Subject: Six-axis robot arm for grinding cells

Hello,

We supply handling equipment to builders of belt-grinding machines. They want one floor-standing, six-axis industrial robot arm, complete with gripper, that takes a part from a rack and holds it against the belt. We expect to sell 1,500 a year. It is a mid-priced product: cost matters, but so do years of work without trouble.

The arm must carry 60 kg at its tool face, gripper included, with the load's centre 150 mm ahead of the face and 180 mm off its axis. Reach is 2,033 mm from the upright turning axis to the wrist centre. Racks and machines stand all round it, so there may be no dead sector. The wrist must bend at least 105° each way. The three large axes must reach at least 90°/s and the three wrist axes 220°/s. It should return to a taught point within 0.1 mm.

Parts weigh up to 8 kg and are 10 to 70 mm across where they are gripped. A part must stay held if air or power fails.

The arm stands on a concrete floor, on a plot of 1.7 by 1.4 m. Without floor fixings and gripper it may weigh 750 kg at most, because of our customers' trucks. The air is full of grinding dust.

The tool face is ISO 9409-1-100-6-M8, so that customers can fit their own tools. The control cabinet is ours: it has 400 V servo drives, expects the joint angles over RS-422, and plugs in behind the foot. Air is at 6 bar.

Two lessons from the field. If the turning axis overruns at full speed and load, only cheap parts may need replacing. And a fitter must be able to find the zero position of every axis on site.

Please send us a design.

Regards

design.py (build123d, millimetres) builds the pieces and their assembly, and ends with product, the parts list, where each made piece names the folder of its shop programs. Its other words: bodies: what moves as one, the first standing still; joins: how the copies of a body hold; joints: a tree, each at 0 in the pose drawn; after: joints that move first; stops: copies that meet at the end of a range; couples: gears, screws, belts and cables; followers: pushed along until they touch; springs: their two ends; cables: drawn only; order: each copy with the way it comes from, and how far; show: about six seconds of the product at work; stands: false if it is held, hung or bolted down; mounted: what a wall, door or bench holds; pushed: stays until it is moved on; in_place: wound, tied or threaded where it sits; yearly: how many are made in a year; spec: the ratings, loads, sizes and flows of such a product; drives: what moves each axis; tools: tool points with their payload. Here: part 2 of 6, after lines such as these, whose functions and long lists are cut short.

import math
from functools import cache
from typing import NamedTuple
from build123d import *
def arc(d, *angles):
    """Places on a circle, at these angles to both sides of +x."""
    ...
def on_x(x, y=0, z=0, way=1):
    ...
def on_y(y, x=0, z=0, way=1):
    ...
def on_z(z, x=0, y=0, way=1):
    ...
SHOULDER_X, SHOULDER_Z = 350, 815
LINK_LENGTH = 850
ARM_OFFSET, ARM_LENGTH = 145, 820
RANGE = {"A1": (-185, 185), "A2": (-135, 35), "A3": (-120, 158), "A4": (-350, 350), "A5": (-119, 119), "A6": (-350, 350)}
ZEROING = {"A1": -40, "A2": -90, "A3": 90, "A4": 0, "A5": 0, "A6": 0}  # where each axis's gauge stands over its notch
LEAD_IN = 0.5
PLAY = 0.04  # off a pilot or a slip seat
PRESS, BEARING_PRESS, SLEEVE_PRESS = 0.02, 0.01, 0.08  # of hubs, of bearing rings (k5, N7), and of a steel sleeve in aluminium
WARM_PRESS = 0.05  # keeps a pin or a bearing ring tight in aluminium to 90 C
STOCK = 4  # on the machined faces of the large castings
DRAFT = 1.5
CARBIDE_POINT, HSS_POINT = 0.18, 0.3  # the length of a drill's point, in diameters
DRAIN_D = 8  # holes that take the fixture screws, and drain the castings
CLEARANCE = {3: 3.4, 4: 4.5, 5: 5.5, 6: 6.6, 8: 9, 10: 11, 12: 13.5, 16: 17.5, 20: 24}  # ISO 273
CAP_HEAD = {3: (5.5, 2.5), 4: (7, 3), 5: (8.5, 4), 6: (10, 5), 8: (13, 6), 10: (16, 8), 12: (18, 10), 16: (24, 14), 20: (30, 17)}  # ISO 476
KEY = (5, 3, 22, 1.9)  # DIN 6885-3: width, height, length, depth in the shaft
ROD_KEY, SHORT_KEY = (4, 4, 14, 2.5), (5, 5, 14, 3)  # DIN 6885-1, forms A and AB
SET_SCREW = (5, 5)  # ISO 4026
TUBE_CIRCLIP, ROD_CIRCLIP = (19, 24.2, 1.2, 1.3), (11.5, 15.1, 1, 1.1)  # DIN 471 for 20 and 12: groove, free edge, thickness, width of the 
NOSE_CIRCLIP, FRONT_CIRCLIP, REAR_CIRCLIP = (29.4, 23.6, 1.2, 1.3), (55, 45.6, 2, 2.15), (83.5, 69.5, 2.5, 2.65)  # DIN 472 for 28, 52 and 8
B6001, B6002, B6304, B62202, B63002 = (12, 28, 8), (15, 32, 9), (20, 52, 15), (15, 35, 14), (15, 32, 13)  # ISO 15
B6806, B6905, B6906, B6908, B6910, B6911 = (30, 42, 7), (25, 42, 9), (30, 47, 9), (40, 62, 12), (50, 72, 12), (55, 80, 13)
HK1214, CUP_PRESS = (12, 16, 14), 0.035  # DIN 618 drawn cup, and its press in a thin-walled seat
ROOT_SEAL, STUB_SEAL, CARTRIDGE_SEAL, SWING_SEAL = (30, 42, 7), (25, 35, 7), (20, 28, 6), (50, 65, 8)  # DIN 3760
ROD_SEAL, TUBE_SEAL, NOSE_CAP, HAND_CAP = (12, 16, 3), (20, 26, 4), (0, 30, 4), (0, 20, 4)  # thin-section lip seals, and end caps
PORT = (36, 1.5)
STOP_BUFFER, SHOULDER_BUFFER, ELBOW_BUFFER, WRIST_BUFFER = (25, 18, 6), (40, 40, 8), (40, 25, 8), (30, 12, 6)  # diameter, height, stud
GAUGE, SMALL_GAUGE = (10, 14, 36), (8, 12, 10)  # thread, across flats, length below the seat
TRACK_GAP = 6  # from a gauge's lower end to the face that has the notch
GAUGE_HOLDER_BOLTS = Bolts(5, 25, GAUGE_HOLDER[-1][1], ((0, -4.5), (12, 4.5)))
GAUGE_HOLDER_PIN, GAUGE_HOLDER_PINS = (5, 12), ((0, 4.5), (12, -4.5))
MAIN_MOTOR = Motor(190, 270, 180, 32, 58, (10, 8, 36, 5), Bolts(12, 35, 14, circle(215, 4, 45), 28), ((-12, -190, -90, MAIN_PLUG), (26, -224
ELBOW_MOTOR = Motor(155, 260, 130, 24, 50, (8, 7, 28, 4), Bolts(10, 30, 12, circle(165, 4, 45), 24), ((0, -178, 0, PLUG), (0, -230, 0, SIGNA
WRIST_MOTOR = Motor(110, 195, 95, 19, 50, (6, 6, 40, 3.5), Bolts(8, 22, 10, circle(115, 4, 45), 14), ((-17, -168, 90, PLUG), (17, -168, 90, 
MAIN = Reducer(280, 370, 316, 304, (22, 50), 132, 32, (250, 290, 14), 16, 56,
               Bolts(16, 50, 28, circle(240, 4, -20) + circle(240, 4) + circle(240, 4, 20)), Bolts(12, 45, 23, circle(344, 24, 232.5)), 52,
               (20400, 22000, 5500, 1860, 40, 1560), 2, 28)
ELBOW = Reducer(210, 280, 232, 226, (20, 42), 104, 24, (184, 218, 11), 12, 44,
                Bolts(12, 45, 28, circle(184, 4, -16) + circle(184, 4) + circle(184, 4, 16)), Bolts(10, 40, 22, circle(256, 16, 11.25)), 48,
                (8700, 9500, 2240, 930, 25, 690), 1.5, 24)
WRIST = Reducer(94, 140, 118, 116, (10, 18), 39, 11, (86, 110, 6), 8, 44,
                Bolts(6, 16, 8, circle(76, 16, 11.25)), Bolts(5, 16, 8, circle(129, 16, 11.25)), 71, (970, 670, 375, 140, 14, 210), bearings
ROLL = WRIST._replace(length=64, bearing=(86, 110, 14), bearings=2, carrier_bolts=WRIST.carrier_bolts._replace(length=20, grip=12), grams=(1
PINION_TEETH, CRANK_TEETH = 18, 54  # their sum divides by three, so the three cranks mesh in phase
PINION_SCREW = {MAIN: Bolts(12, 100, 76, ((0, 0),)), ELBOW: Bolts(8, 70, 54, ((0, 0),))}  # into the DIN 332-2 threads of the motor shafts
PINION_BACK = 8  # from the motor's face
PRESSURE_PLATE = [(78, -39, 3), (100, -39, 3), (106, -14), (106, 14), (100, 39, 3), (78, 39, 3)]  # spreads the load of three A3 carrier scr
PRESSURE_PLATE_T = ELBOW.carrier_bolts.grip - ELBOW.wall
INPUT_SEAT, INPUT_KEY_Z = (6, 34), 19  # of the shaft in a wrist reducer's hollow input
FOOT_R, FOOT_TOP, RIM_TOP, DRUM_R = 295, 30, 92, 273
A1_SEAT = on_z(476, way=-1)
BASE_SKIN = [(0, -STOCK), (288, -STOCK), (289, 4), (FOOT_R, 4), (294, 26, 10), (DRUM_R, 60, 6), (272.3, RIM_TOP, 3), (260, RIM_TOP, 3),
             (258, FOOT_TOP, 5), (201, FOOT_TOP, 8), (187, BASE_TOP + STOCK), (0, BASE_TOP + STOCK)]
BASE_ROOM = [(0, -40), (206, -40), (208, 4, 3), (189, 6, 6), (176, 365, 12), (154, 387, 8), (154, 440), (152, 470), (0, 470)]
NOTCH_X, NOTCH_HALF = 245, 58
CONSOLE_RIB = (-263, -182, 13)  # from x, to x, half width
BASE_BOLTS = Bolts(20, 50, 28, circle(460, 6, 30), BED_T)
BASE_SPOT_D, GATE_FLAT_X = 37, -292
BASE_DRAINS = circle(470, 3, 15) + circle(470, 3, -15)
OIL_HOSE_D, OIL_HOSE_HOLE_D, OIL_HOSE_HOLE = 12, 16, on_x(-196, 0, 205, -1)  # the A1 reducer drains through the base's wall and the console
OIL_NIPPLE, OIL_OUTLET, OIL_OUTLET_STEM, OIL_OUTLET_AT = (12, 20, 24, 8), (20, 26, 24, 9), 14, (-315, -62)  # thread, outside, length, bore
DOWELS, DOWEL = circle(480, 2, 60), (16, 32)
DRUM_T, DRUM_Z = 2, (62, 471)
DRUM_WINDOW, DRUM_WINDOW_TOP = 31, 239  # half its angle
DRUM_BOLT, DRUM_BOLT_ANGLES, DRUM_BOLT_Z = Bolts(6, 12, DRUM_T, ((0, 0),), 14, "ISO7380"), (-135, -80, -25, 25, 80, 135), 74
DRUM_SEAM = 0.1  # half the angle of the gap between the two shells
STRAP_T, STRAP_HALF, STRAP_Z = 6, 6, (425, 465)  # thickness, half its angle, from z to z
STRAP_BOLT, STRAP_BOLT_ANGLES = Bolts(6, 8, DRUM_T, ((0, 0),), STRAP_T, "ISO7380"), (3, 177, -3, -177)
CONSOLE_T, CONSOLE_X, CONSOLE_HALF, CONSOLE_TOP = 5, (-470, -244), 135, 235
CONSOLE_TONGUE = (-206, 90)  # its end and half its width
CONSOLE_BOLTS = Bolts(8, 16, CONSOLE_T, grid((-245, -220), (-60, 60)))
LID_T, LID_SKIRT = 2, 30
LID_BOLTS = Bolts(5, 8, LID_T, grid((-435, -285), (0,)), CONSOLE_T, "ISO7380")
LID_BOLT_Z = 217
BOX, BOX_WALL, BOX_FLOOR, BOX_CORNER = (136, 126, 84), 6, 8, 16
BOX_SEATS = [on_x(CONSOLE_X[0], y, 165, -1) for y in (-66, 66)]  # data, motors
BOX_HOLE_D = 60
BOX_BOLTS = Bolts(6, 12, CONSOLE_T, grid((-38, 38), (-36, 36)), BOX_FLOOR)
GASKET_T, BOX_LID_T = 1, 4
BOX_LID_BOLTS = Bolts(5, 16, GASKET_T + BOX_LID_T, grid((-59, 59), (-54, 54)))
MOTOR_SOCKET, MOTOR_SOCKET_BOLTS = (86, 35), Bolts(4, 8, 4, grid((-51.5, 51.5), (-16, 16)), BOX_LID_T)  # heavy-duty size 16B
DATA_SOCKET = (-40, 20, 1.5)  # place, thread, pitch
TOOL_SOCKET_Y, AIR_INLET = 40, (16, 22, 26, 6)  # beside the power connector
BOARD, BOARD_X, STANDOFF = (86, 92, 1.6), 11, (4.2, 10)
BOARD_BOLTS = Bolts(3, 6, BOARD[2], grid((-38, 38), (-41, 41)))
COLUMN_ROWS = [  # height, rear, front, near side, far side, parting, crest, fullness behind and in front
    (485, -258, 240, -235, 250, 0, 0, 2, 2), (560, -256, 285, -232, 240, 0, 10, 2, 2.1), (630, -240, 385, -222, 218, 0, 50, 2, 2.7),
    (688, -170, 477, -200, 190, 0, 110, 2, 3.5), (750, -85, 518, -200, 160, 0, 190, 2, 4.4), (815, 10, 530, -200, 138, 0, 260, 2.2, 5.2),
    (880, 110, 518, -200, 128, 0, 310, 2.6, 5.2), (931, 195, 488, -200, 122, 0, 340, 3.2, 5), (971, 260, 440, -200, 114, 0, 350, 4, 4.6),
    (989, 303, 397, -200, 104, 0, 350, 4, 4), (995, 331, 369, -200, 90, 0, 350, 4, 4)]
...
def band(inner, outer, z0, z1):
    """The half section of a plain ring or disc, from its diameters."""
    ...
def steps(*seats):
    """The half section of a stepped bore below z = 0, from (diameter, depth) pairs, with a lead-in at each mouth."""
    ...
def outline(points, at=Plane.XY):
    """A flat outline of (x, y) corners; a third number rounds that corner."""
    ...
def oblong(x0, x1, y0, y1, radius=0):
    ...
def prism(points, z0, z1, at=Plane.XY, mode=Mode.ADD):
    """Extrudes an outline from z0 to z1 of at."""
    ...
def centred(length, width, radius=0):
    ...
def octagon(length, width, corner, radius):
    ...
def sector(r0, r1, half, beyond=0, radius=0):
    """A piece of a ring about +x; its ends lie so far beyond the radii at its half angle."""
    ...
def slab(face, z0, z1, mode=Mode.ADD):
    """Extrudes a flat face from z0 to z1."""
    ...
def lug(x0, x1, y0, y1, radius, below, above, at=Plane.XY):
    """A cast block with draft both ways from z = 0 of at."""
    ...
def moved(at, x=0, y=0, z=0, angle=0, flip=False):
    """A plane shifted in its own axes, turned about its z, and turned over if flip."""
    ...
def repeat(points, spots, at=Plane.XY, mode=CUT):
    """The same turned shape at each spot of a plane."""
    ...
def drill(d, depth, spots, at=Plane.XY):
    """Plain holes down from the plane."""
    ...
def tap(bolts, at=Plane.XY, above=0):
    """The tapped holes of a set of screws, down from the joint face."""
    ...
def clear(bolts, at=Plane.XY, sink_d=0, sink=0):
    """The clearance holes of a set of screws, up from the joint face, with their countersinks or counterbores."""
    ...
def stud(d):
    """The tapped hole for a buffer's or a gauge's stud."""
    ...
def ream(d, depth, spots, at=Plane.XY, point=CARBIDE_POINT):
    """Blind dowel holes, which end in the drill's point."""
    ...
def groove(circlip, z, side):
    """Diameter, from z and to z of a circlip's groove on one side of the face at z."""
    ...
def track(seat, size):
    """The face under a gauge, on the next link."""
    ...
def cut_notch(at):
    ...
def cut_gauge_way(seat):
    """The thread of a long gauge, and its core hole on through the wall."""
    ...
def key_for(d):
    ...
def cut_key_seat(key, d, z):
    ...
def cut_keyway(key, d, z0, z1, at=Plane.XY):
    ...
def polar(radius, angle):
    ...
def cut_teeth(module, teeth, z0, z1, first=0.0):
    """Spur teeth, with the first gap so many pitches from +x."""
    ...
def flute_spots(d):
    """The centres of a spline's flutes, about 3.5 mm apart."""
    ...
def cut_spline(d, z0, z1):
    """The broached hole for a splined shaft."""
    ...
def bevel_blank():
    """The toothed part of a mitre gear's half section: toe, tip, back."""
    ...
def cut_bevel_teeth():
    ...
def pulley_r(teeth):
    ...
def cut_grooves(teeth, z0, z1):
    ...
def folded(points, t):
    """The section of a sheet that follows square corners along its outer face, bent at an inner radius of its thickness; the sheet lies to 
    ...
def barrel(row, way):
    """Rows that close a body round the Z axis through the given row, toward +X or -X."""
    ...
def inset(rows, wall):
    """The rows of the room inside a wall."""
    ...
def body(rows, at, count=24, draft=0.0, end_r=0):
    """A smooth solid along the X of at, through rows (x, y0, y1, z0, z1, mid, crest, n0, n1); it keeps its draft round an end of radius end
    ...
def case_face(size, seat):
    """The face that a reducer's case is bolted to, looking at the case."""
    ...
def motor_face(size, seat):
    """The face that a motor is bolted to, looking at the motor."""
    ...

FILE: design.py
def cut_case_seat(size, seat, depth, face_d):
    """Face, H7 pilot bore and ring of threads for a reducer's case."""
    at = case_face(size, seat)
    turn(band(0, face_d, 0, 2 * STOCK), at, CUT)
    turn(steps((size.pilot_d, depth)), at, CUT)
    tap(size.case_bolts, at)


def cut_drive_seat(size, motor, seat, pad_d):
    """Both sides of the wall between a reducer's carrier and its motor."""
    turn(steps((size.face_d, PILOT_DEPTH), (motor.spigot, PILOT_DEPTH + size.wall)), seat.offset(PILOT_DEPTH), CUT)
    turn(band(0, pad_d + 4, 0, STOCK + 1), motor_face(size, seat), CUT)
    drill(motor.spigot + 2 * MOTOR_RING_ROOM[0], MOTOR_RING_ROOM[1], [(0, 0)], motor_face(size, seat))
    clear(size.carrier_bolts, moved(seat, flip=True))
    tap(motor.bolts, motor_face(size, seat))


def motor_room(size, motor, pad_d, floor_d, mouth_d, depth):
    """The half section of the cast recess that a motor stands in, with its pad and the hole to the reducer."""
    pad, floor, hole = -size.wall - STOCK, 3 - size.wall, motor.spigot / 2 - STOCK
    return [(0, 50), (hole - 2, 46), (hole, pad), (pad_d / 2 - 1, pad), (pad_d / 2, floor), (floor_d / 2, floor, 3), (mouth_d / 2, -depth), (0, -depth - 8)]


def drum_seats(angles, z):
    return [Plane(Rot(0, 0, angle) * on_x(DRUM_R, 0, z).location) for angle in angles]


def drum_bolt_seats():
    return drum_seats(DRUM_BOLT_ANGLES, DRUM_BOLT_Z)


def strap_bolt_seats():
    return drum_seats(STRAP_BOLT_ANGLES, sum(STRAP_Z) / 2)


@cache
def base_skin():
    with BuildPart() as part:
        turn(BASE_SKIN)
        for y in sorted({y for _, y in CONSOLE_BOLTS.spots}):
            add(lug(*CONSOLE_RIB[:2], y - CONSOLE_RIB[2], y + CONSOLE_RIB[2], 10, 0, RIM_TOP - 20, on_z(20)))
        notch = [outline(oblong(NOTCH_X - e, FOOT_R + 20, -NOTCH_HALF - e, NOTCH_HALF + e, 8), on_z(z)) for z, e in ((-10, 0.5), (4, 0), (100, 3))]
        loft(notch, ruled=True, mode=CUT)
    return part.part


def make_base():
    with BuildPart() as part:
        add(base_skin())
        turn(BASE_ROOM, mode=CUT)
        turn(band(0, 2 * FOOT_R, -STOCK, 0), mode=CUT)
        prism(oblong(-FOOT_R - 5, GATE_FLAT_X, -100, 100), 0, RIM_TOP, mode=CUT)
        drill(DRAIN_D, FOOT_TOP, BASE_DRAINS, on_z(FOOT_TOP))
        cut_case_seat(MAIN, A1_SEAT, CASE_PILOT + 2, MAIN.flange_d + 10)
        clear(BASE_BOLTS, sink_d=BASE_SPOT_D, sink=4)
        drill(DOWEL[0], DOWEL[1] / 2 + 2, DOWELS, on_z(DOWEL[1] / 2 + 2))
        tap(CONSOLE_BOLTS, on_z(RIM_TOP))
        drill(OIL_HOSE_HOLE_D, 20, [(0, 0)], OIL_HOSE_HOLE)
        for seat in BASE_EARTHS:
            tap(EARTH_SCREW, seat)
        for seat in drum_bolt_seats():
            tap(DRUM_BOLT, seat)
    return part.part


def make_far_shell():
    reach, angle = 2 * DRUM_R, math.radians(180 - DRUM_WINDOW)
    with BuildPart() as part:
        revolve(profile(band(2 * DRUM_R, 2 * (DRUM_R + DRUM_T), *DRUM_Z), moved(Plane.XY, angle=DRUM_SEAM)), Axis.Z, 180 - 2 * DRUM_SEAM)
        prism([(0, 0), polar(reach, angle), polar(reach, -angle)], 0, DRUM_WINDOW_TOP, mode=CUT)
        for seat in drum_bolt_seats()[3:] + strap_bolt_seats()[:2]:
            drill(CLEARANCE[DRUM_BOLT.d], 3 * DRUM_T, DRUM_BOLT.spots, seat.offset(2 * DRUM_T))
    return part.part


def make_near_shell():
    with BuildPart() as part:
        add(make_far_shell())
        mirror(about=Plane.XZ, mode=Mode.REPLACE)
    return part.part


def make_drum_strap():
    with BuildPart() as part:
        revolve(profile(band(2 * (DRUM_R - STRAP_T), 2 * DRUM_R, *STRAP_Z), moved(Plane.XY, angle=-STRAP_HALF)), Axis.Z, 2 * STRAP_HALF)
        for seat in strap_bolt_seats()[::2]:
            drill(STRAP_BOLT.d, STRAP_T + 1, STRAP_BOLT.spots, seat)
    return part.part


def lid_bolt_seats():
    return [on_y(CONSOLE_HALF * way, 0, LID_BOLT_Z, way) for way in (-1, 1)]


def make_console():
    (x0, x1), half, t, top = CONSOLE_X, CONSOLE_HALF, CONSOLE_T, CONSOLE_TOP - LID_T
    with BuildPart() as part:
        prism(folded([(-half, top), (-half, RIM_TOP), (half, RIM_TOP), (half, top)], t), x0 + 3 * t, x1, Plane.YZ)
        prism(folded([(x0, CONSOLE_TOP), (x0, RIM_TOP), (x1, RIM_TOP)], t), 3 * t - half, half - 3 * t, SIDE)
        prism(oblong(x1, CONSOLE_TONGUE[0], -CONSOLE_TONGUE[1], CONSOLE_TONGUE[1]), RIM_TOP, RIM_TOP + t)
        clear(CONSOLE_BOLTS, on_z(RIM_TOP))
        drill(OIL_OUTLET[0] + 0.4, t, [OIL_OUTLET_AT], on_z(RIM_TOP + t))
        for seat in BOX_SEATS:
            drill(BOX_HOLE_D, t, [(0, 0)], seat)
            clear(BOX_BOLTS, moved(seat, flip=True))
        for seat in lid_bolt_seats():
            tap(LID_BOLTS, seat)
        for bolts, seat in CONSOLE_THREADS:
            tap(bolts, seat)
    return part.part


def make_console_lid():
    half, top = CONSOLE_HALF + LID_T, CONSOLE_TOP + LID_T
    with BuildPart() as part:
        prism(folded([(half, top - LID_SKIRT), (half, top), (-half, top), (-half, top - LID_SKIRT)], LID_T), CONSOLE_X[0], CONSOLE_X[1] - 2, Plane.YZ)
        turn(band(0, 2 * (DRUM_R + DRUM_T + 1), 0, top), mode=CUT)
        for seat in lid_bolt_seats():
            clear(LID_BOLTS, seat)
    return part.part


def box_outline(less=0):
    return centred(BOX[0] - 2 * less, BOX[1] - 2 * less, 8)


def box_opening(less=0):
    return octagon(BOX[0] - 2 * (BOX_WALL + less), BOX[1] - 2 * (BOX_WALL + less), BOX_CORNER, 5)


def box_fall(z):
    return (BOX[2] - z) * math.tan(math.radians(DRAFT))


def box_skin(stock=0):
    with BuildPart() as part:
        loft([outline(box_outline(box_fall(z)), on_z(z)) for z in (-stock, BOX[2] + stock)], ruled=True)
    return part.part


def box_room(stock=0):
    with BuildPart() as part:
        loft([outline(box_opening(box_fall(z)), on_z(z)) for z in (BOX_FLOOR, BOX[2] + stock)], ruled=True)
        fillet(part.edges().group_by(Axis.Z)[0], 3)
    return part.part


def make_connector_box():
    with BuildPart() as part:
        add(box_skin())
        add(box_room(), mode=CUT)
        drill(BOX_HOLE_D, BOX_FLOOR, [(0, 0)], on_z(BOX_FLOOR))
        tap(BOX_BOLTS, on_z(0, way=-1))
        tap(BOX_LID_BOLTS, on_z(BOX[2]))
    return part.part


def make_box_gasket():
    with BuildPart() as part:
        prism(box_outline(), 0, GASKET_T)
        prism(box_opening(), 0, GASKET_T, mode=CUT)
        clear(BOX_LID_BOLTS)
    return part.part


def make_motor_lid():
    with BuildPart() as part:
        prism(box_outline(), 0, BOX_LID_T)
        prism(centred(*MOTOR_SOCKET, 2), 0, BOX_LID_T, mode=CUT)
        clear(BOX_LID_BOLTS)
        tap(MOTOR_SOCKET_BOLTS, on_z(BOX_LID_T))
        for d, y in ((DATA_SOCKET[1], TOOL_SOCKET_Y), (AIR_INLET[0], -TOOL_SOCKET_Y)):
            drill(d, BOX_LID_T, [(0, y)], on_z(BOX_LID_T))
    return part.part


def make_data_lid():
    with BuildPart() as part:
        prism(box_outline(), 0, BOX_LID_T)
        clear(BOX_LID_BOLTS)
        drill(DATA_SOCKET[1], BOX_LID_T, [(DATA_SOCKET[0], 0)], on_z(BOX_LID_T))
        drill(STANDOFF[0], BOX_LID_T, BOARD_BOLTS.spots, on_z(BOX_LID_T, BOARD_X))
    return part.part


def make_resolver_board():
    with BuildPart() as part:
        prism(centred(*BOARD[:2]), 0, BOARD[2])
        drill(3.2, BOARD[2], BOARD_BOLTS.spots, on_z(BOARD[2]))
    return part.part


# ---------------------------------------------------------------- column

def buffer_seats(ends, centre, half, buffer, r, y, sense, behind=0):
    """Where the two buffers of an axis stand, looking at the link arm's lug at each end of the range."""
    seats = []
    for angle, way in zip(ends, (sense, -sense)):
        at = on_z(way * (half + STOP_GAP + buffer[1]), r, y, -way)
        seats.append(Plane(Pos(centre) * Rot(0, sense * angle + behind, 0) * at.location * Rot(-way * DRAFT, 0, 0)))
    return seats


def shoulder_buffer_seats():
    return buffer_seats((RANGE["A2"][0], RANGE["A2"][1] + A2_LUG[1]), (SHOULDER_X, 0, SHOULDER_Z), 0, SHOULDER_BUFFER, *A2_BUFFER_AT, 1)


def elbow_buffer_seats():
    return buffer_seats(RANGE["A3"], (0, 0, 0), A3_LUG[2], ELBOW_BUFFER, *A3_BUFFER_AT, -1, 180)


def in_parting(seat):
    """The plane y = 0 under a buffer's seat: x points away from the axis, and z to the near side."""
    return Plane((seat.origin.X, 0, seat.origin.Z), seat.x_dir, (0, -1, 0))


def stop_post(seat, inward, outward, thick, near, far):
    """A cast post behind a buffer."""
    at = in_parting(seat)
    lean = -seat.origin.Y * math.tan(math.radians(DRAFT))
    face = round(at.y_dir.dot(seat.z_dir))
    return lug(-inward, outward, *sorted((face * lean, -face * thick)), 5, far, near, at)


def radial_gauge(centre, size, angle, y):
    """The seat of a gauge that feels the rim of a link arm's flange; it leans with its ear's draft."""
    return Plane(Pos(centre) * Rot(0, angle, 0) * Pos(size.flange_d / 2, y) * Rot(0, 0, -DRAFT) * on_x(GAUGE[2] + TRACK_GAP).location)


def gauge_ear(seat):
    (depth, half, past), (x, y, z) = GAUGE_EAR, seat.origin
    return lug(-depth, -y * math.tan(math.radians(DRAFT)), -half, half, 3, 0, past - y, Plane((x, 0, z), (seat.z_dir.X, 0, seat.z_dir.Z), (0, -1, 0)))


A1_NOTCH = on_z(STOP_LUG_Z[2], -sum(STOP_LUG[:2]) / 2)
A1_GAUGE = Plane(Rot(0, 0, STOP_AT - ZEROING["A1"]) * A1_NOTCH.offset(GAUGE[2] + TRACK_GAP).location)
A2_GAUGE, A3_GAUGE = radial_gauge((SHOULDER_X, 0, SHOULDER_Z), MAIN, *A2_GAUGE_AT), radial_gauge((0, 0, 0), ELBOW, *A3_GAUGE_AT)
LINK_NOTCHES = [Plane(Rot(0, -ZEROING["A2"], 0) * Pos(-SHOULDER_X, 0, -SHOULDER_Z) * track(A2_GAUGE, GAUGE).location),
                Plane(Pos(LINK_LENGTH, 0, 0) * Rot(0, ZEROING["A3"], 0) * track(A3_GAUGE, GAUGE).location)]


def column_posts():
    return [post for seat in shoulder_buffer_seats() for post in (stop_post(seat, 20, 20, 55, 123, 0), stop_post(seat.offset(-2), 70, 14, 51, 42, 0))]


def lifting_pads():
    x, z, width, high, deep = LIFTING_PAD
    return [lug(*sorted((side * x, side * (x - deep))), -high / 2, high / 2, 4, 0, width, on_y(0, 0, z)) for side in (1, -1)]


def column_flank(wall=0):
    """What is cut off the column's near side."""
    plan = [(x, y + wall, *r) for x, y, *r in COLUMN_FACE] + [(-300, -400), (600, -400)]
    with BuildPart() as part:
        prism(plan, 450, 1100)
        split(bisect_by=PLINTH.offset(-5 * wall))
    return part.part


@cache
def column_skin():
    (z0, z1), r = PLATE_Z, PLATE_R + 1
    with BuildPart() as plate:
        turn(band(0, 2 * PLATE_R, z0, z1))
        prism([(0, z0), (r, z0 + PLATE_FALL), (r, z1 - PLATE_FALL), (0, z1), (-r, z1 - PLATE_FALL), (-r, z0 + PLATE_FALL)], -r, r, Plane.YZ, Mode.INTERSECT)
        turn(band(0, A1_BOSS_D, -10, PILOT_DEPTH), A1_SEAT)
    with BuildPart() as pad:
        turn(band(0, 2 * STOP_FRAME[1], STOP_PAD_Z, STOP_FACE_Z + STOCK))
        prism([(0, STOP_PAD_Z), (r, STOP_PAD_Z + PLATE_FALL), (r, z1), (-r, z1), (-r, STOP_PAD_Z + PLATE_FALL)], -r, r, Plane.YZ, Mode.INTERSECT)
    with BuildPart() as part:
        add(body(COLUMN_ROWS, UPRIGHT, 28, DRAFT))
        add(column_flank(), mode=CUT)
        add([plate.part, pad.part])
        add(lug(0, 26, -38, 46, 1, 0, HOSE_PAD[2], on_y(0, *HOSE_PAD[:2])))
        add([*column_posts(), *lifting_pads(), gauge_ear(A2_GAUGE)])
    return part.part


def column_well():
    return motor_room(MAIN, MAIN_MOTOR, MOTOR_PAD_D, WELL_D, WELL_D, 480)


def column_recess():
    return motor_room(MAIN, MAIN_MOTOR, MOTOR_PAD_D, *RECESS_D, 270)


@cache
def column_room():
    with BuildPart() as part:
        add(body(inset(COLUMN_ROWS[:8], COLUMN_WALL), UPRIGHT, 20, DRAFT))
        add(column_flank(COLUMN_WALL + 1), mode=CUT)
        split(bisect_by=on_z(COLUMN_FLOOR + 4))
        turn(band(0, HUB_D, -300, 50), A2_SEAT, CUT)
        turn(band(0, WELL_D - 12, -MAIN.wall - 2 * STOCK, 0), A1_SEAT, CUT)
        turn(column_well(), A1_SEAT)
        add(column_posts(), mode=CUT)
    return part.part


def deck_plan():
    return oblong(-PLATE_R, PLATE_R, -PLATE_R - 10, DECK_Y)


def make_column():
    with BuildPart() as part:
        add(column_skin())
        add(column_room(), mode=CUT)
        turn(column_recess(), A2_SEAT, CUT)
        for seat in (A1_SEAT, A2_SEAT):
            cut_drive_seat(MAIN, MAIN_MOTOR, seat, MOTOR_PAD_D)
        prism(deck_plan(), DECK_Z, DECK_Z + 40, mode=CUT)
        prism(centred(HUB_D, HUB_D), 0, 2 * STOCK, on_z(COLUMN_TOP, SHOULDER_X), CUT)
        with BuildSketch(on_z(DECK_Z)):  # the harness is laid into this slot from the rim
            with Locations((sum(SLOT_X) / 2, SLOT_Y)):
                SlotCenterToCenter(SLOT_X[1] - SLOT_X[0], SLOT_W)
            with Locations((SLOT_X[0], SLOT_Y - SLOT_W)):
                Rectangle(SLOT_W, 2 * SLOT_W)
        extrude(amount=PLATE_Z[0] - DECK_Z, mode=CUT)
        drill(DRAIN_D, PLATE_Z[1] - PLATE_Z[0], PLATE_DRAINS, on_z(PLATE_Z[1]))
        tap(GUARD_BOLTS, on_z(DECK_Z))
        tap(HOSE_PAD_BOLTS, COLUMN_HOSE_SEAT, 1)
        tap(EARTH_SCREW, COLUMN_EARTH, 1)
        tap(stud(BLANKING_STUD[0]), BLANKING_SEAT)
        turn(band(*STOP_FACE, STOP_PAD_Z - 1, STOP_FACE_Z), mode=CUT)
        tap(STOP_BOLTS, STOP_SEAT)
        for seat in LIFTING_SEATS:
            tap(LIFTING_BOLTS, seat, 1)
        turn(band(0, A1_GAUGE_SPOT_D, 0, 3 * STOCK), A1_GAUGE, CUT)
        for seat in (A1_GAUGE, A2_GAUGE):
            cut_gauge_way(seat)
        for seat in shoulder_buffer_seats():
            tap(stud(SHOULDER_BUFFER[2]), seat, 1)
    return part.part


def make_slot_cover():
    t, edge = GUARD_T, GUARD_PLAN[-1][1]
    with BuildPart() as part:
        prism([*GUARD_PLAN, (GUARD_X[0], edge)], DECK_Z, DECK_Z + t)
        prism(folded([(GUARD_Y, GUARD_TOP), (GUARD_Y, DECK_Z), (edge, DECK_Z)], t), *GUARD_X, Plane.YZ)
        clear(GUARD_BOLTS, on_z(DECK_Z))
        tap(HOLDER_BOLTS, HOLDER_SEAT)
    return part.part


def stop_lug_plan(half=STOP_LUG[2]):
    return Rot(0, 0, 180) * sector(*STOP_LUG[:2], half)


def make_stop_lug():
    under, foot, tooth = STOP_LUG_Z
    with BuildPart() as part:
        slab(stop_lug_plan(), under, foot)
        slab(stop_lug_plan(STOP_TOOTH), foot, tooth)
        clear(STOP_LUG_BOLTS, on_z(under))
        cut_notch(A1_NOTCH)
    return part.part

def stop_way():
    return sector(*STOP_WAY, CRUSH_AT[1] + SLIDER_TRAVEL, CRUSH_HALF, 8.5)


LIP_GAP = SLIDER_NOSE[1] + SLIDER_TRAVEL + math.ceil(math.degrees((CRUSH_STROKE + STOP_BUFFER[1]) / CRUSH_AT[0]))  # half the angle that the nose needs in an overrun


def make_stop_frame():
    under, floor, lip = STOP_FRAME_Z
    with BuildPart() as part:
        slab(sector(*STOP_FRAME, radius=5), under, STOP_FACE_Z)
        slab(stop_way(), floor, STOP_FACE_Z, CUT)
        slab(sector(STOP_FRAME[0] - 1, STOP_WAY[0] + 1, LIP_GAP), lip, STOP_FACE_Z, CUT)
        clear(STOP_BOLTS, on_z(STOP_FACE_Z, way=-1), STOP_SINK_D, STOP_FACE_Z - under - STOP_BOLTS.grip)
    return part.part


def slider_plans():
    """The part that runs in the frame's way, and the nose."""
    inner, outer = STOP_WAY[0] + SLIDER_PLAY, STOP_WAY[1] - SLIDER_PLAY
    return sector(inner, outer, CRUSH_AT[1], -CRUSH_HALF), sector(SLIDER_NOSE[0], outer, SLIDER_NOSE[1])


def slider_outline():
    """Both together, with the corners that a cutter leaves beside the nose."""
    runner, nose = slider_plans()
    face = (runner + nose).face()
    return face.fillet_2d(8.5, [face.vertices().sort_by_distance((x, y, 0))[0] for x, y in arc(2 * STOP_WAY[0], SLIDER_NOSE[1])])


CRUSH_SEATS = [Plane(Rot(0, 0, side * CRUSH_AT[1]) * on_y(-side * CRUSH_HALF, CRUSH_AT[0], (STOP_FRAME_Z[1] + STOP_FACE_Z) / 2, side).location) for side in (1, -1)]


def make_stop_slider():
    with BuildPart() as part:
        slab(slider_plans()[0], STOP_FRAME_Z[1], SLIDER_NOSE[2])
        slab(slider_outline(), SLIDER_NOSE[2], STOP_FACE_Z - 2 * SLIDER_PLAY)
        for seat in CRUSH_SEATS:
            ream(*CRUSH_SEAT, [(0, 0)], seat, HSS_POINT)
    return part.part


def crush_section():
    (_, outside, length), seat, deep = CRUSH_SLEEVE, (CRUSH_SEAT[0] + 2 * PRESS) / 2, CRUSH_SEAT[1]
    return [(seat - LEAD_IN, -deep), (seat, 1 - deep), (seat, 0), (outside / 2, 0), (outside / 2, length)]


def make_crush_sleeve():
    bore, _, length = CRUSH_SLEEVE
    with BuildPart() as part:
        turn([(0, length - CRUSH_END), (bore / 2, length - CRUSH_END), (bore / 2, -CRUSH_SEAT[1]), *crush_section(), (0, length)])
        tap(stud(STOP_BUFFER[2])._replace(through=CRUSH_END), on_z(length))
    return part.part


def gear_z(size):
    """Where a main reducer's crank gears lie."""
    start = size.nose + 2 * size.bearing[2] + 2 * size.disc + 6
    return start, start + size.bearing[2]


def pinion_sections(size, motor):
    """Outer and inner half sections of an input pinion, in its reducer's frame."""
    screw, bore = PINION_SCREW[size], motor.shaft / 2
    back, floor = PINION_BACK - size.wall, motor.shaft_length - size.wall
    hub, stem, tip, teeth, end = 1.5 * bore, size.module * 7, size.module * (PINION_TEETH / 2 + 1), gear_z(size)[0] - 2, gear_z(size)[1] + 2
    hole, sink, head = CLEARANCE[screw.d] / 2, CAP_HEAD[screw.d][0] / 2 + 1, floor + screw.grip
    outer = [(hub, back), (hub, floor + 8), (stem, floor + 8 + hub - stem), (stem, teeth - 2.5 * (tip - stem)), (tip, teeth), (tip, end - 1), (tip - 1, end)]
    return outer, [(bore + LEAD_IN, back), (bore, back + LEAD_IN), (bore, floor), (hole, floor), (hole, head), (sink, head), (sink, end)]


def pinion(size, motor):
    outer, inner = pinion_sections(size, motor)
    with BuildPart() as part:
        turn(outer + inner[::-1])
        cut_teeth(size.module, PINION_TEETH, outer[3][1], outer[-1][1])
        cut_keyway(motor.key, motor.shaft, inner[0][1], inner[2][1] - 3)
    return part.part


def make_main_pinion():
    return pinion(MAIN, MAIN_MOTOR)


def make_elbow_pinion():
    return pinion(ELBOW, ELBOW_MOTOR)


# ---------------------------------------------------------------- link arm

def link_body(wall=0):
    """The link arm's flowing body under its crowned outer face; outside, it has draft from the parting z = 0."""
    rows, (along, across) = inset(LINK_ROWS, wall), CROWN_R
    rows, centre = barrel(rows[0], -1) + rows + barrel(rows[-1], 1), (CROWN_X, CROWN_Y + along, 0)
    parted = [(x, z0, z1, y0, y1, crest, mid, *n) for x, y0, y1, z0, z1, mid, crest, *n in rows]
    with BuildPart() as part:
        add(body(rows, SIDE, 44) if wall else body(parted, on_z(0, way=-1), 44, DRAFT))
        with BuildSketch(Plane(centre, (-1, -2, 0), (-2, 1, 0))):
            for side, mode in ((1, Mode.ADD), (-1, Mode.INTERSECT)):
                with Locations((along - across, side * CROWN_SHIFT)):
                    Circle(math.hypot(across - wall, CROWN_SHIFT), mode=mode)
        revolve(axis=Axis(centre, (0, 0, 1)), revolution_arc=54, mode=Mode.INTERSECT)
    return part.part


def link_cap_seats():
    centre, along = Pos(CROWN_X, CROWN_Y + CROWN_R[0]), CROWN_R[0]
    return [Plane(centre * Rot(0, 0, math.degrees(math.asin((x - CROWN_X) / along))) * on_y(-along, way=-1).location) for x in LINK_CAPS_X]


def link_flange(size):
    z = size.flange[1]
    return [(0, z), (size.flange_d / 2, z), (size.flange_d / 2, z + LINK_FLANGE_T, 10), (0, z + LINK_FLANGE_T + 8)]


def link_opening(d):
    """The half section of the core that forms a cable opening."""
    return [(0, 230), (d / 2, 230), (d / 2, 380), (0, 386)]


def link_bore(size):
    """The half section of the core that forms a reducer's room."""
    r, z = size.body_d / 2 + 2, size.flange[1]
    return [(0, z - 58), (r - 3, z - 50), (r - 3, z + CASE_PILOT - 3), (r, z + CASE_PILOT), (r, size.length + 4, 4), (0, size.length + 4)]


def shoulder_lug():
    r, angle, end = A2_LUG
    with BuildPart() as part:
        add(lug(r / 2, r + 20, -160, end, 5, r, 0))
        revolve(outline(oblong(r / 4, r, -200, 0)), Axis.Y, angle, mode=Mode.INTERSECT)
    return part.part


@cache
def link_skin():
    with BuildPart() as part:
        add(link_body())
        for size, seat in LINK_SEATS:
            turn(link_flange(size), seat)
        add(shoulder_lug())
        add(lug(LINK_LENGTH - A3_LUG[1], LINK_LENGTH - A3_LUG[0], -165, A3_LUG[3], 8, A3_LUG[2], A3_LUG[2]))
    return part.part


@cache
def link_room():
    with BuildPart() as part:
        add(link_body(LINK_WALL))
        for size, seat in LINK_SEATS:
            turn(band(0, size.flange_d - 4, 0, size.flange[1] + LINK_FLANGE_T), seat, CUT)
            turn(link_bore(size), seat)
        for x, d in LINK_OPENINGS:
            turn(link_opening(d), moved(SIDE, x))
        for seat in LINK_HOLDER_SEATS:
            prism(centred(LINK_PAD_W, 300), -2 * LINK_WALL, 0, seat, CUT)
    return part.part


def make_link_arm():
    with BuildPart() as part:
        add(link_skin())
        add(link_room(), mode=CUT)
        for size, seat in LINK_SEATS:
            turn(steps((size.pilot_d, CASE_PILOT + 2)), case_face(size, seat), CUT)
            tap(size.case_bolts, case_face(size, seat))
        for seat in link_cap_seats():
            drill(DRAIN_D, LINK_WALL + 2, [(0, 0)], seat.offset(1))
        for seat in LINK_HOLDER_SEATS:
            clear(LINK_HOLDER_BOLTS, moved(seat, flip=True), LINK_SPOT_D, STOCK)
        for d, seat in ((LINK_SPOT_D, LINK_EARTH), (LINK_GLAND_SPOT_D, LINK_GLAND)):
            turn(band(0, d, 0, STOCK), seat, CUT)
        tap(LINK_EARTH_THREAD, LINK_EARTH)
        drill(LEAD_GLAND[0], LINK_WALL, [(0, 0)], LINK_GLAND)
        for notch in LINK_NOTCHES:
            cut_notch(notch)
    return part.part


# ---------------------------------------------------------------- forearm

def arm_recess():
    return motor_room(ELBOW, ELBOW_MOTOR, ARM_PAD_D, *ARM_RECESS_D, 215)


def boss(d, depth, at):
    """A cast boss whose face is the plane, with draft."""
    turn([(0, 0), (d / 2, 0), (d / 2 + depth * math.tan(math.radians(2 * DRAFT)), -depth), (0, -depth)], at)


@cache
def arm_skin():
    with BuildPart() as part:
        add(body(ARM_ROWS, SIDE, 24, DRAFT))
        boss(ARM_BOSS_D, PILOT_DEPTH - A3_Y, A3_SEAT.offset(PILOT_DEPTH))
        boss(ARM_RECESS_D[1] + 2 * ARM_WALL, 92, on_y(92))
        for seat in ARM_PORTS:
            boss(ARM_PORT_D, 40, seat)
        boss(2 * EARTH_LUG[0], 20, ARM_EARTH)
        boss(36, 20, ARM_REST)
        for x in sorted({x for x, _ in DRESS_BOLTS.spots}):
            prism([(x - 18, 0), (x - 16, -48), (x + 16, -48), (x + 18, 0), (x + 16, 48), (x - 16, 48)], ARM_TOP - 26, ARM_TOP)
        for seat in elbow_buffer_seats():
            add([stop_post(seat, 24, 24, 32, 137, 0), stop_post(seat.offset(-2), 14, 14, 62, 112, 0)])
        add(gauge_ear(A3_GAUGE))
    return part.part


def add_arm_prints():
    """The ends of the forearm's core, which stand out through the wrist's and the motors' bores."""
    ring_r, motor_r, inside = ARM_RING[0] / 2, WRIST_MOTOR.spigot / 2 - 3, WRIST_MOTOR.bolts.through + 5
    turn([(0, -55), (ring_r, -55), (ring_r, 60), (0, 66)], ROOT_SEAT)
    for seat in WRIST_MOTOR_SEATS:
        turn([(0, -44), (motor_r, -40), (motor_r, inside), (0, inside)], seat)


@cache
def arm_room():
    line, wall = on_x(0, 0, ARM_OFFSET), WRIST_MOTOR.bolts.through
    with BuildPart() as part:
        add(body(inset(ARM_ROWS, ARM_WALL), SIDE, 24, DRAFT))
        prism(oblong(ARM_REAR + wall, ARM_FRONT - ARM_RING[1], -300, 300), -200, 200, SIDE, Mode.INTERSECT)
        turn(band(0, ARM_RECESS_D[1] + 16, -200, 200), SIDE, CUT)
        for x in sorted({x for x, _ in DRESS_BOLTS.spots}):
            prism(oblong(x - 12, x + 12, ARM_TOP - 24, 300, 5), -200, 200, SIDE, CUT)
        for (x0, x1, low), bearing, _ in BULKHEADS:
            prism(oblong(x0, x1, low, 300), -200, 200, SIDE, CUT)
            turn(band(0, bearing[1] - 2 * BULKHEAD_LIP, x0 - 5, x1 + 5), line)
        add_arm_prints()
    return part.part


def bulkhead_seats():
    """Face, bore and depth of the seats for the A4 pulley's two bearings."""
    return [(on_x(x0 + BULKHEAD_STOCK, 0, ARM_OFFSET, -1), bearing[1], x + bearing[2] - x0 - BULKHEAD_STOCK) for (x0, _, _), bearing, x in BULKHEADS]


def make_forearm():
    with BuildPart() as part:
        add(arm_skin())
        add(arm_room(), mode=CUT)
        turn(arm_recess(), A3_SEAT, CUT)
        prism(oblong(ARM_REAR, ARM_FRONT, -300, 300), -200, 200, SIDE, Mode.INTERSECT)
        cut_drive_seat(ELBOW, ELBOW_MOTOR, A3_SEAT, ARM_PAD_D)
        for seat, d in zip(WRIST_MOTOR_SEATS, WRIST_MOTOR_BORES):
            turn(steps((d, WRIST_MOTOR.bolts.through)), moved(seat, flip=True), CUT)
            tap(WRIST_MOTOR.bolts, moved(seat, flip=True))
        for face, d, depth in bulkhead_seats():
            turn(band(0, d + 2, 0, 5), face, CUT)
            turn(steps((d, depth)), face, CUT)
        turn(band(0, *groove(REAR_CIRCLIP, REAR_BEARING_X, -1)), on_x(0, 0, ARM_OFFSET), CUT)
        turn(steps((ROOT_SPIGOT[0], ROOT_SPIGOT[1] + 1)), ROOT_SEAT, CUT)
        tap(ROOT_BOLTS, ROOT_SEAT)
        for seat in ARM_PORTS:
            drill(PORT[0], 42, [(0, 0)], seat)
        for seat in INSPECTIONS:
            turn(band(0, INSPECTION_D[1], 0, 8), seat, CUT)
            drill(INSPECTION_D[0], 14, [(0, 0)], seat)
        drill(DRAIN_D, 200, ARM_DRAINS, SIDE.offset(100))
        tap(DRESS_BOLTS, on_z(ARM_TOP))
        cut_gauge_way(A3_GAUGE)
        tap(EARTH_SCREW, ARM_EARTH)
        for seat in elbow_buffer_seats():
            tap(stud(ELBOW_BUFFER[2]), seat, 1)
    return part.part


def make_pressure_plate():
    with BuildPart() as part:
        prism(PRESSURE_PLATE, 0, PRESSURE_PLATE_T)
        clear(ELBOW.carrier_bolts)
    return part.part


# ---------------------------------------------------------------- wrist drives

def pulley_rim(teeth, face):
    """The outer half section of a pulley's teeth and of the flange behind them; the open end leads the belt on."""
    r, (t, high) = pulley_r(teeth), PULLEY_FLANGE
    return [(r - 1, 0), (r, 1), (r, face), (r + high, face), (r + high, face + t)]


def led_in(d, z0, z1):
    """The half section of a bore with a lead-in at both ends, from z1 back to z0."""
    return [(d / 2 + LEAD_IN, z1), (d / 2, z1 - LEAD_IN), (d / 2, z0 + LEAD_IN), (d / 2 + LEAD_IN, z0)]


def spline_bore(d, z0, z1):
    """The half section of a hub's bore before it is broached; the shaft comes in through the cone at z1."""
    r, (wider, deep) = d / 2 - FLUTE_DEPTH + 0.1, SPLINE_LEAD
    return [(r + 1, z0), (r, z0 + 1), (r, z1 - deep), (r + wider, z1)]


def hub_seat(d, z):
    """Where a set screw enters a hub, a quarter turn from the key."""
    return on_y(d / 2, 0, z)


def cut_set_screw(outside, _, z):
    drill(SET_SCREW[0], outside / 2, [(0, 0)], hub_seat(outside, z))


PULLEY_HUB = (MOTOR_HUB[0], WRIST_MOTOR.shaft, REAR_FACE + (PULLEY_FLANGE[0] + MOTOR_HUB[1]) / 2)  # outside, bore, and place of the set screw


def motor_pulley_sections():
    rim, end = pulley_rim(REAR_TEETH, REAR_FACE), REAR_FACE + MOTOR_HUB[1]
    return rim + [(MOTOR_HUB[0] / 2, rim[-1][1]), (MOTOR_HUB[0] / 2, end)], led_in(WRIST_MOTOR.shaft, 0, end)[::-1]


def make_motor_pulley():
    outer, inner = motor_pulley_sections()
    with BuildPart() as part:
        turn(outer + inner[::-1])
        cut_grooves(REAR_TEETH, 0, REAR_FACE)
        cut_keyway(WRIST_MOTOR.key, WRIST_MOTOR.shaft, 0, outer[-1][1])
        cut_set_screw(*PULLEY_HUB)
    return part.part


def ring_shoulder(bearing):
    """The radius of a shoulder that touches only a bearing's inner ring."""
    return bearing[0] / 2 + 2.5


def a4_pulley_sections():
    """It runs in the forearm's two bulkheads, carries the A5 pulley inside it, and takes the A4 shaft's spline."""
    rim, relief = pulley_rim(REAR_TEETH, REAR_FACE), LEAD_IN / 2
    rear, hub, end, first, second = (x - A4_BELT_X for x in (REAR_BEARING_X, HUB_BEARING_X, A4_HUB_END, PULLEY_BEARING_X, NECK_BEARING_X))
    barrel_r, neck, floor = B6911[0] / 2, B6908[0] / 2, second + B6806[2]
    outer = rim + [(ring_shoulder(B6911), rim[-1][1]), (ring_shoulder(B6911), rear), (barrel_r, rear), (barrel_r, rear + B6911[2]), (barrel_r - relief, rear + B6911[2] + 1),
                   (barrel_r - relief, hub - 2), (ring_shoulder(B6908), hub - 2), (ring_shoulder(B6908), hub), (neck, hub), (neck, end - LEAD_IN), (neck - LEAD_IN, end)]
    inner = [corner for (_, d, width), start, z in ((B6906, 0, first), (B6806, first + B6906[2], second))
             for corner in ((d / 2 + relief, start), (d / 2 + relief, z - 1), (d / 2, z), (d / 2, z + width))]
    return outer, inner + [(B6806[1] / 2 - 2, floor), (B6806[1] / 2 - 2, floor + 1)] + spline_bore(OUTER_TUBE[0], floor + 1, end)


def a5_pulley_sections():
    """It is cupped over the A6 coupling, and takes the A5 shaft's spline."""
    (outside, recess, depth), rim, neck = A5_CUP, pulley_rim(REAR_TEETH, REAR_FACE), B6906[0] / 2
    seat, end = PULLEY_BEARING_X - A5_BELT_X, NECK_BEARING_X + B6806[2] - A5_BELT_X
    outer = rim + [(outside / 2, rim[-1][1]), (outside / 2, seat - 1), (ring_shoulder(B6906), seat - 1), (ring_shoulder(B6906), seat), (neck, seat),
                   (neck, end - LEAD_IN), (neck - LEAD_IN, end)]
    return outer, [(recess / 2 + LEAD_IN, 0), (recess / 2, LEAD_IN), (recess / 2, depth)] + spline_bore(MIDDLE_TUBE[0], depth, end)


def shaft_pulley(outer, inner, shaft):
    with BuildPart() as part:
        turn(outer + inner[::-1])
        cut_grooves(REAR_TEETH, 0, REAR_FACE)
        cut_spline(shaft, inner[-4][1], inner[-1][1])
    return part.part


def make_a4_pulley():
    return shaft_pulley(*a4_pulley_sections(), OUTER_TUBE[0])


def make_a5_pulley():
    return shaft_pulley(*a5_pulley_sections(), MIDDLE_TUBE[0])


COUPLING_HUB = (COUPLING[0], WRIST_MOTOR.shaft, 15)


def coupling_sections():
    """It is keyed and screwed to the A6 motor's shaft, and takes the A6 shaft's spline."""
    (d, length), deep, bore = COUPLING, ARM_REAR + WRIST_MOTOR.shaft_length + 1 - COUPLING_X, WRIST_MOTOR.shaft / 2
    outer = [(d / 2, 0), (d / 2, length - 1), (d / 2 - 1, length)]
    return outer, [(bore + LEAD_IN, 0), (bore, LEAD_IN), (bore, deep)] + spline_bore(ROD_D, deep, length)


def make_coupling():
    outer, inner = coupling_sections()
    with BuildPart() as part:
        turn(outer + inner[::-1])
        cut_keyway(WRIST_MOTOR.key, WRIST_MOTOR.shaft, 0, inner[2][1] - 3)
        cut_spline(ROD_D, inner[2][1], inner[-1][1])
        cut_set_screw(*COUPLING_HUB)
    return part.part


def cheek_pulley_sections():
    return pulley_rim(CHEEK_TEETH, WHEEL_W - PULLEY_FLANGE[0]), led_in(B6002[0], 0, WHEEL_W)[::-1]


def make_cheek_pulley():
    outer, inner = cheek_pulley_sections()
    with BuildPart() as part:
        turn(outer + inner[::-1])
        cut_grooves(CHEEK_TEETH, 0, outer[2][1])
        cut_keyway(SHORT_KEY, B6002[0], 0, WHEEL_W)
    return part.part


# The long shafts, measured along the forearm from A3. Circlips set them and their gears against the bearings in the fork; their splined rear ends plug in, greased.
FRONT_BEARING_X, A4_FACE_X = A5_CROSS_X - A5_HUB[1] - B6304[2], ARM_LENGTH + A4_SEAT.origin.X
TUBE_CLIPS = [(ARM_LENGTH + FRONT_BEARING_X, -1), (ARM_LENGTH + A5_CROSS_X - BEVEL_TOE, 1)]  # the face that each bears on, and its side
ROD_CLIPS = [(ARM_LENGTH + A6_CROSS_X - A6_HUB[1] - MESH_SHIM_T, -1), (ARM_LENGTH + NOSE_X, -1), (ARM_LENGTH + NOSE_X + B6001[2], 1)]
A4_SHAFT = (OUTER_TUBE, (A4_HUB_END - 22, A4_FACE_X + INPUT_SEAT[1]), 26, A4_FACE_X + INPUT_KEY_Z, ())  # diameters, ends, length of the spline, key, grooves
A5_SHAFT = (MIDDLE_TUBE, (PULLEY_BEARING_X + 10, TUBE_CLIPS[1][0] + 23), 38, TUBE_CLIPS[1][0] - 12, [groove(TUBE_CIRCLIP, *clip) for clip in TUBE_CLIPS])
A6_SHAFT = ((ROD_D, 0), (ARM_REAR + WRIST_MOTOR.shaft_length + 1, ROD_CLIPS[2][0] + 4), 23, ROD_CLIPS[0][0] + 10, [groove(ROD_CIRCLIP, *clip) for clip in ROD_CLIPS])
# The rod runs in two needle bearings inside the A5 shaft; they keep its whirling speed at twice its running speed.
ROD_SEAL_X = A5_SHAFT[1][1] - ROD_SEAL[2]
ROD_BEARING_X = (A5_SHAFT[1][0] + ROD_BEARING_WAY[1] + 1, ROD_SEAL_X - 1 - HK1214[2])
ROD_BEARING_SEATS = [(on_z(A5_SHAFT[1][0], way=-1), ROD_BEARING_WAY[1] + HK1214[2] + 2), (on_z(A5_SHAFT[1][1]), ROD_SEAL[2] + HK1214[2] + 2)]  # mouth, depth
BEARING_SLEEVE_SEAT = on_x(FRONT_BEARING_X + BEARING_SLEEVE_FLANGE[1] + MESH_SHIM_T, way=-1)


def long_shaft(tube, ends, spline, key, grooves):
    (r, bore), (z0, z1) = (d / 2 for d in tube), ends
    with BuildPart() as part:
        turn([(bore, z0), (r - LEAD_IN, z0), (r, z0 + SPLINE_LEAD[1]), (r, z1 - 1), (r - 0.3, z1), (bore, z1)])
        repeat([(0, 0), (FLUTE_R, 0), (FLUTE_R, spline + FLUTE_R, FLUTE_R - 0.01), (0, spline + FLUTE_R)], flute_spots(tube[0]), on_z(z0))
        cut_key_seat(key_for(tube[0]), tube[0], key)
        for d, *span in grooves:
            turn(band(d, 2 * tube[0], *span), mode=CUT)
    return part.part


def make_a4_shaft():
    return long_shaft(*A4_SHAFT)


def make_a5_shaft():
    with BuildPart() as part:
        add(long_shaft(*A5_SHAFT))
        for mouth, depth in ROD_BEARING_SEATS:
            ream(HK1214[1], depth, [(0, 0)], mouth)
        ream(*ROD_BEARING_WAY, [(0, 0)], ROD_BEARING_SEATS[0][0])
    return part.part


def make_a6_shaft():
    return long_shaft(*A6_SHAFT)


def bevel_sections(hub, shaft):
    return bevel_blank() + [(hub[0] / 2, BEVEL_BACK), (hub[0] / 2, hub[1])], led_in(shaft, BEVEL_TOE, hub[1])[::-1]


def gear_hub(hub, shaft):
    return hub[0], shaft, (BEVEL_BACK + hub[1]) / 2


def bevel_gear(hub, shaft):
    outer, inner = bevel_sections(hub, shaft)
    with BuildPart() as part:
        turn(outer + inner[::-1])
        cut_bevel_teeth()
        cut_keyway(key_for(shaft), shaft, BEVEL_TOE, hub[1])
        cut_set_screw(*gear_hub(hub, shaft))
    return part.part


def make_a5_bevel_gear():
    return bevel_gear(A5_HUB, MIDDLE_TUBE[0])


def make_a6_bevel_gear():
    return bevel_gear(A6_HUB, ROD_D)


def wheel_end():
    """The half section of a shaft's end under a gear or pulley: a little short, so that the end screw clamps the wheel."""
    r, end = B6002[0] / 2, WHEEL_Y + WHEEL_W + END_WASHER[2] - END_SCREW.grip
    return [(r, end - LEAD_IN), (r - LEAD_IN, end)]


def bevel_shaft_section():
    return bevel_blank() + [(SPACER_D / 2, BEVEL_BACK), (SPACER_D / 2, CARTRIDGE_Y[0]), (B6002[0] / 2, CARTRIDGE_Y[0])] + wheel_end()


def make_bevel_shaft():
    outer = bevel_shaft_section()
    with BuildPart() as part:
        turn([(0, BEVEL_TOE), *outer, (0, outer[-1][1])])
        cut_bevel_teeth()
        cut_key_seat(WHEEL_SEAT, B6002[0], WHEEL_SEAT_Y)
        tap(END_SCREW, on_z(outer[-1][1]))
    return part.part


def stub_section():
    r, seal, (z0, z1) = OUTER_TUBE[0] / 2, STUB_SEAL[0] / 2, STUB_Y
    return [(r - LEAD_IN, z0), (r, z0 + LEAD_IN), (r, z1), (seal, z1), (seal, WHEEL_Y - 1), (seal - LEAD_IN, WHEEL_Y), (B6002[0] / 2, WHEEL_Y)] + wheel_end()


def make_a5_stub():
    outer = stub_section()
    with BuildPart() as part:
        turn([(0, STUB_Y[0]), *outer, (0, outer[-1][1])])
        cut_key_seat(KEY, OUTER_TUBE[0], STUB_KEY_Y)
        cut_key_seat(WHEEL_SEAT, B6002[0], WHEEL_SEAT_Y)
        tap(END_SCREW, on_z(outer[-1][1]))
    return part.part


def cartridge_sections():
    (z0, z1), r, (_, seat, width) = CARTRIDGE_Y, CARTRIDGE_D / 2, B6002
    outer = [(r - LEAD_IN, z0), (r, z0 + LEAD_IN), (r, CHEEK_FLOOR), (CARTRIDGE_FLANGE_D / 2, CHEEK_FLOOR), (CARTRIDGE_FLANGE_D / 2, z1)]
    mouths, bore = led_in(seat, z0, z1)[::-1], CARTRIDGE_BORE / 2
    return outer, mouths[:2] + [(seat / 2, z0 + width), (bore, z0 + width), (bore, z1 - width), (seat / 2, z1 - width)] + mouths[2:]


def make_cartridge():
    outer, inner = cartridge_sections()
    with BuildPart() as part:
        turn(outer + inner[::-1])
        turn(band(CARTRIDGE_RING[0], CARTRIDGE_D, CARTRIDGE_GROOVE[0], sum(CARTRIDGE_GROOVE)), mode=CUT)
        clear(CARTRIDGE_BOLTS, on_z(CARTRIDGE_SEAT_Y))
    return part.part


def flange_shim(seat_d, flange_d, bolts):
    with BuildPart() as part:
        turn(band(seat_d + 1, flange_d, 0, MESH_SHIM_T))
        clear(bolts)
    return part.part


def make_cartridge_shim():
    return flange_shim(CARTRIDGE_D, CARTRIDGE_FLANGE_D, CARTRIDGE_BOLTS)


def make_sleeve_shim():
    return flange_shim(*BEARING_SLEEVE[1:3], BEARING_SLEEVE_BOLTS)


INNER_SPACER = (B6002[0] + PLAY, SPACER_D, CARTRIDGE_Y[1] - CARTRIDGE_Y[0] - 2 * B6002[2])


def ring(bore, outside, width):
    with BuildPart() as part:
        turn(band(bore, outside, 0, width))
    return part.part


def inner_spacer_sections():
    """The cartridge's seal runs on it."""
    bore, outside, width = INNER_SPACER
    r = outside / 2
    return [(r - LEAD_IN, 0), (r, 1.5), (r, width - 1.5), (r - LEAD_IN, width)], led_in(bore, 0, width)[::-1]

def make_inner_spacer():
    outer, inner = inner_spacer_sections()
    with BuildPart() as part:
        turn(outer + inner[::-1])
    return part.part


def bearing_sleeve_sections():
    """It holds the A5 shaft's bearing between a shoulder, which takes the mitre gear's thrust, and a circlip. The gears pass through its seat in the fork."""
    (bore, r, flange), (z0, z1), seat, end = (d / 2 for d in BEARING_SLEEVE[:3]), BEARING_SLEEVE_FLANGE, B6304[1] / 2, B6304[2] + BEARING_SLEEVE[3]
    return [(flange, z0), (flange, z1), (r, z1), (r, end - LEAD_IN), (r - LEAD_IN, end)], [(bore, z0), (bore, 0), (seat, 0), (seat, end - LEAD_IN), (seat + LEAD_IN, end)]


def make_bearing_sleeve():
    outer, inner = bearing_sleeve_sections()
    with BuildPart() as part:
        turn(outer + inner[::-1])
        turn(band(0, *groove(FRONT_CIRCLIP, B6304[2], 1)), mode=CUT)
        clear(BEARING_SLEEVE_BOLTS, on_z(BEARING_SLEEVE_FLANGE[1] + MESH_SHIM_T, way=-1))
    return part.part


def spur_rim(teeth):
    r = SPUR_MODULE * (teeth / 2 + 1)
    return [(r - LEAD_IN, 0), (r, LEAD_IN), (r, WHEEL_W - LEAD_IN), (r - LEAD_IN, WHEEL_W)]


def spur_sections():
    return spur_rim(SPUR_TEETH), led_in(B6002[0], 0, WHEEL_W)[::-1]


def make_spur_gear():
    outer, inner = spur_sections()
    with BuildPart() as part:
        turn(outer + inner[::-1])
        cut_teeth(SPUR_MODULE, SPUR_TEETH, 0, WHEEL_W)
        cut_keyway(SHORT_KEY, B6002[0], 0, WHEEL_W)
    return part.part


def idler_sections():
    r, lip = B63002[1] / 2, WHEEL_W - B63002[2]
    return spur_rim(IDLER_TEETH), [(CARTRIDGE_BORE / 2, 0), (CARTRIDGE_BORE / 2, lip), (r, lip), (r, WHEEL_W - LEAD_IN), (r + LEAD_IN, WHEEL_W)]


def make_idler_gear():
    outer, inner = idler_sections()
    with BuildPart() as part:
        turn(outer + inner[::-1])
        cut_teeth(SPUR_MODULE, IDLER_TEETH, 0, WHEEL_W)
    return part.part


def idler_pin_section():
    """It is pressed through the cheek up to its collar."""
    foot, (collar, high), r, seat = (SPACER_D + WARM_PRESS) / 2, IDLER_COLLAR, SPACER_D / 2, WHEEL_Y + WHEEL_W - B63002[2]
    return [(foot - LEAD_IN, CHEEK_IN), (foot, CHEEK_IN + LEAD_IN), (foot, CHEEK_FLOOR), (collar / 2, CHEEK_FLOOR), (collar / 2, CHEEK_FLOOR + high), (r, CHEEK_FLOOR + high),
            (r, seat), (B63002[0] / 2, seat)] + wheel_end()


def make_idler_pin():
    outer = idler_pin_section()
    with BuildPart() as part:
        turn([(0, CHEEK_IN), *outer, (0, outer[-1][1])])
        tap(END_SCREW, on_z(outer[-1][1]))
    return part.part


def eccentric_section():
    r, foot, top = B62202[0] / 2, ring_shoulder(B62202), ECCENTRIC_SCREW.grip
    return [(foot, 0), (foot, ROLLER_Z), (r, ROLLER_Z), (r, top - 0.3), (r - 0.3, top)]


def make_eccentric():
    with BuildPart() as part:
        turn([(0, 0), *eccentric_section(), (0, ECCENTRIC_SCREW.grip)])
        clear(ECCENTRIC_SCREW)
        drill(ECCENTRIC_PIN[0], ECCENTRIC_SCREW.grip, ECCENTRIC_PIN[1], on_z(ECCENTRIC_SCREW.grip))
    return part.part


def sleeve_sections():
    """It centres the A5 reducer, and holds the seal and the bearing of its input stub."""
    r, z0, z1, (shaft, seat, width) = (SLEEVE_D + SLEEVE_PRESS) / 2, A5_SEAT.origin.Y - SLEEVE_PILOT[1], STUB_BEARING_Y + B6905[2], STUB_SEAL
    floor, bore, pilot, step = STUB_BEARING_Y - 1 - width, B6905[1] / 2, (SLEEVE_PILOT[0] - PLAY) / 2, A5_SEAT.origin.Y + LEAD_IN
    inner = [(shaft / 2 + 4, z0), (shaft / 2 + 4, floor), (seat / 2, floor), (seat / 2, STUB_BEARING_Y - LEAD_IN), (seat / 2 + LEAD_IN, STUB_BEARING_Y),
             (bore, STUB_BEARING_Y), (bore, z1 - LEAD_IN), (bore + LEAD_IN, z1)]
    return [(pilot - 1, z0), (pilot, z0 + 1), (pilot, step), (r - LEAD_IN, step), (r, step + LEAD_IN), (r, z1)], inner


def make_seal_sleeve():
    outer, inner = sleeve_sections()
    with BuildPart() as part:
        turn(outer + inner[::-1])
    return part.part


# ---------------------------------------------------------------- wrist housings

def cut_holder_seat(at):
    tap(GAUGE_HOLDER_BOLTS, at)
    ream(GAUGE_HOLDER_PIN[0], GAUGE_HOLDER_PIN[1] / 2 + 2, GAUGE_HOLDER_PINS, at, HSS_POINT)


def root_sections():
    (spigot, back), (flange, t), (w0, w1), (rear, front) = ROOT_SPIGOT, ROOT_FLANGE, ROOT_WEB, ROOT_POCKETS
    pilot, r, seal, face = (spigot - PLAY) / 2, ROOT_D / 2, ROOT_SEAL[1] / 2, WRIST.face_d / 2
    outer = [(pilot - 1, -back), (pilot, 1 - back), (pilot, 0), (flange / 2, 0), (flange / 2, t), (r, t + 8), (r, ROOT_LENGTH - 1), (r - 1, ROOT_LENGTH)]
    inner = [(rear / 2, -back), (rear / 2, w0 - 6), (rear / 2 - 6, w0), (seal + LEAD_IN, w0), (seal, w0 + LEAD_IN), (seal, ROOT_CARRIER_Z),
             (face, ROOT_CARRIER_Z), (face, w1 - LEAD_IN), (face + LEAD_IN, w1), (front / 2, w1), (front / 2, ROOT_LENGTH)]
    return outer, inner


def make_wrist_root():
    outer, inner = root_sections()
    with BuildPart() as part:
        turn(outer + inner[::-1])
        clear(ROOT_BOLTS, sink_d=ROOT_SCALLOP_D, sink=ROOT_LENGTH)
        clear(ROLL.carrier_bolts, on_z(ROOT_CARRIER_Z, way=-1))
        half, length, corner = ROOT_SLOT
        prism(oblong(-half, half, -ROOT_D, ROOT_HOLDER.origin.Y, corner), 0, length, mode=CUT)
        cut_holder_seat(ROOT_HOLDER)
    return part.part


def fork_body(wall=0):
    rows = inset(FORK_ROWS, wall)
    return body(rows + barrel(rows[-1], 1), SIDE, 40, DRAFT, FORK_R - wall)


def throat_seat(way, along, y=0):
    """A place on the upper or lower face of the fork's throat; the swing's neck lies along it at the end of its range."""
    return Plane(Rot(0, -way * RANGE["A5"][1], 0) * on_z(way * THROAT, along, y, -way).location)
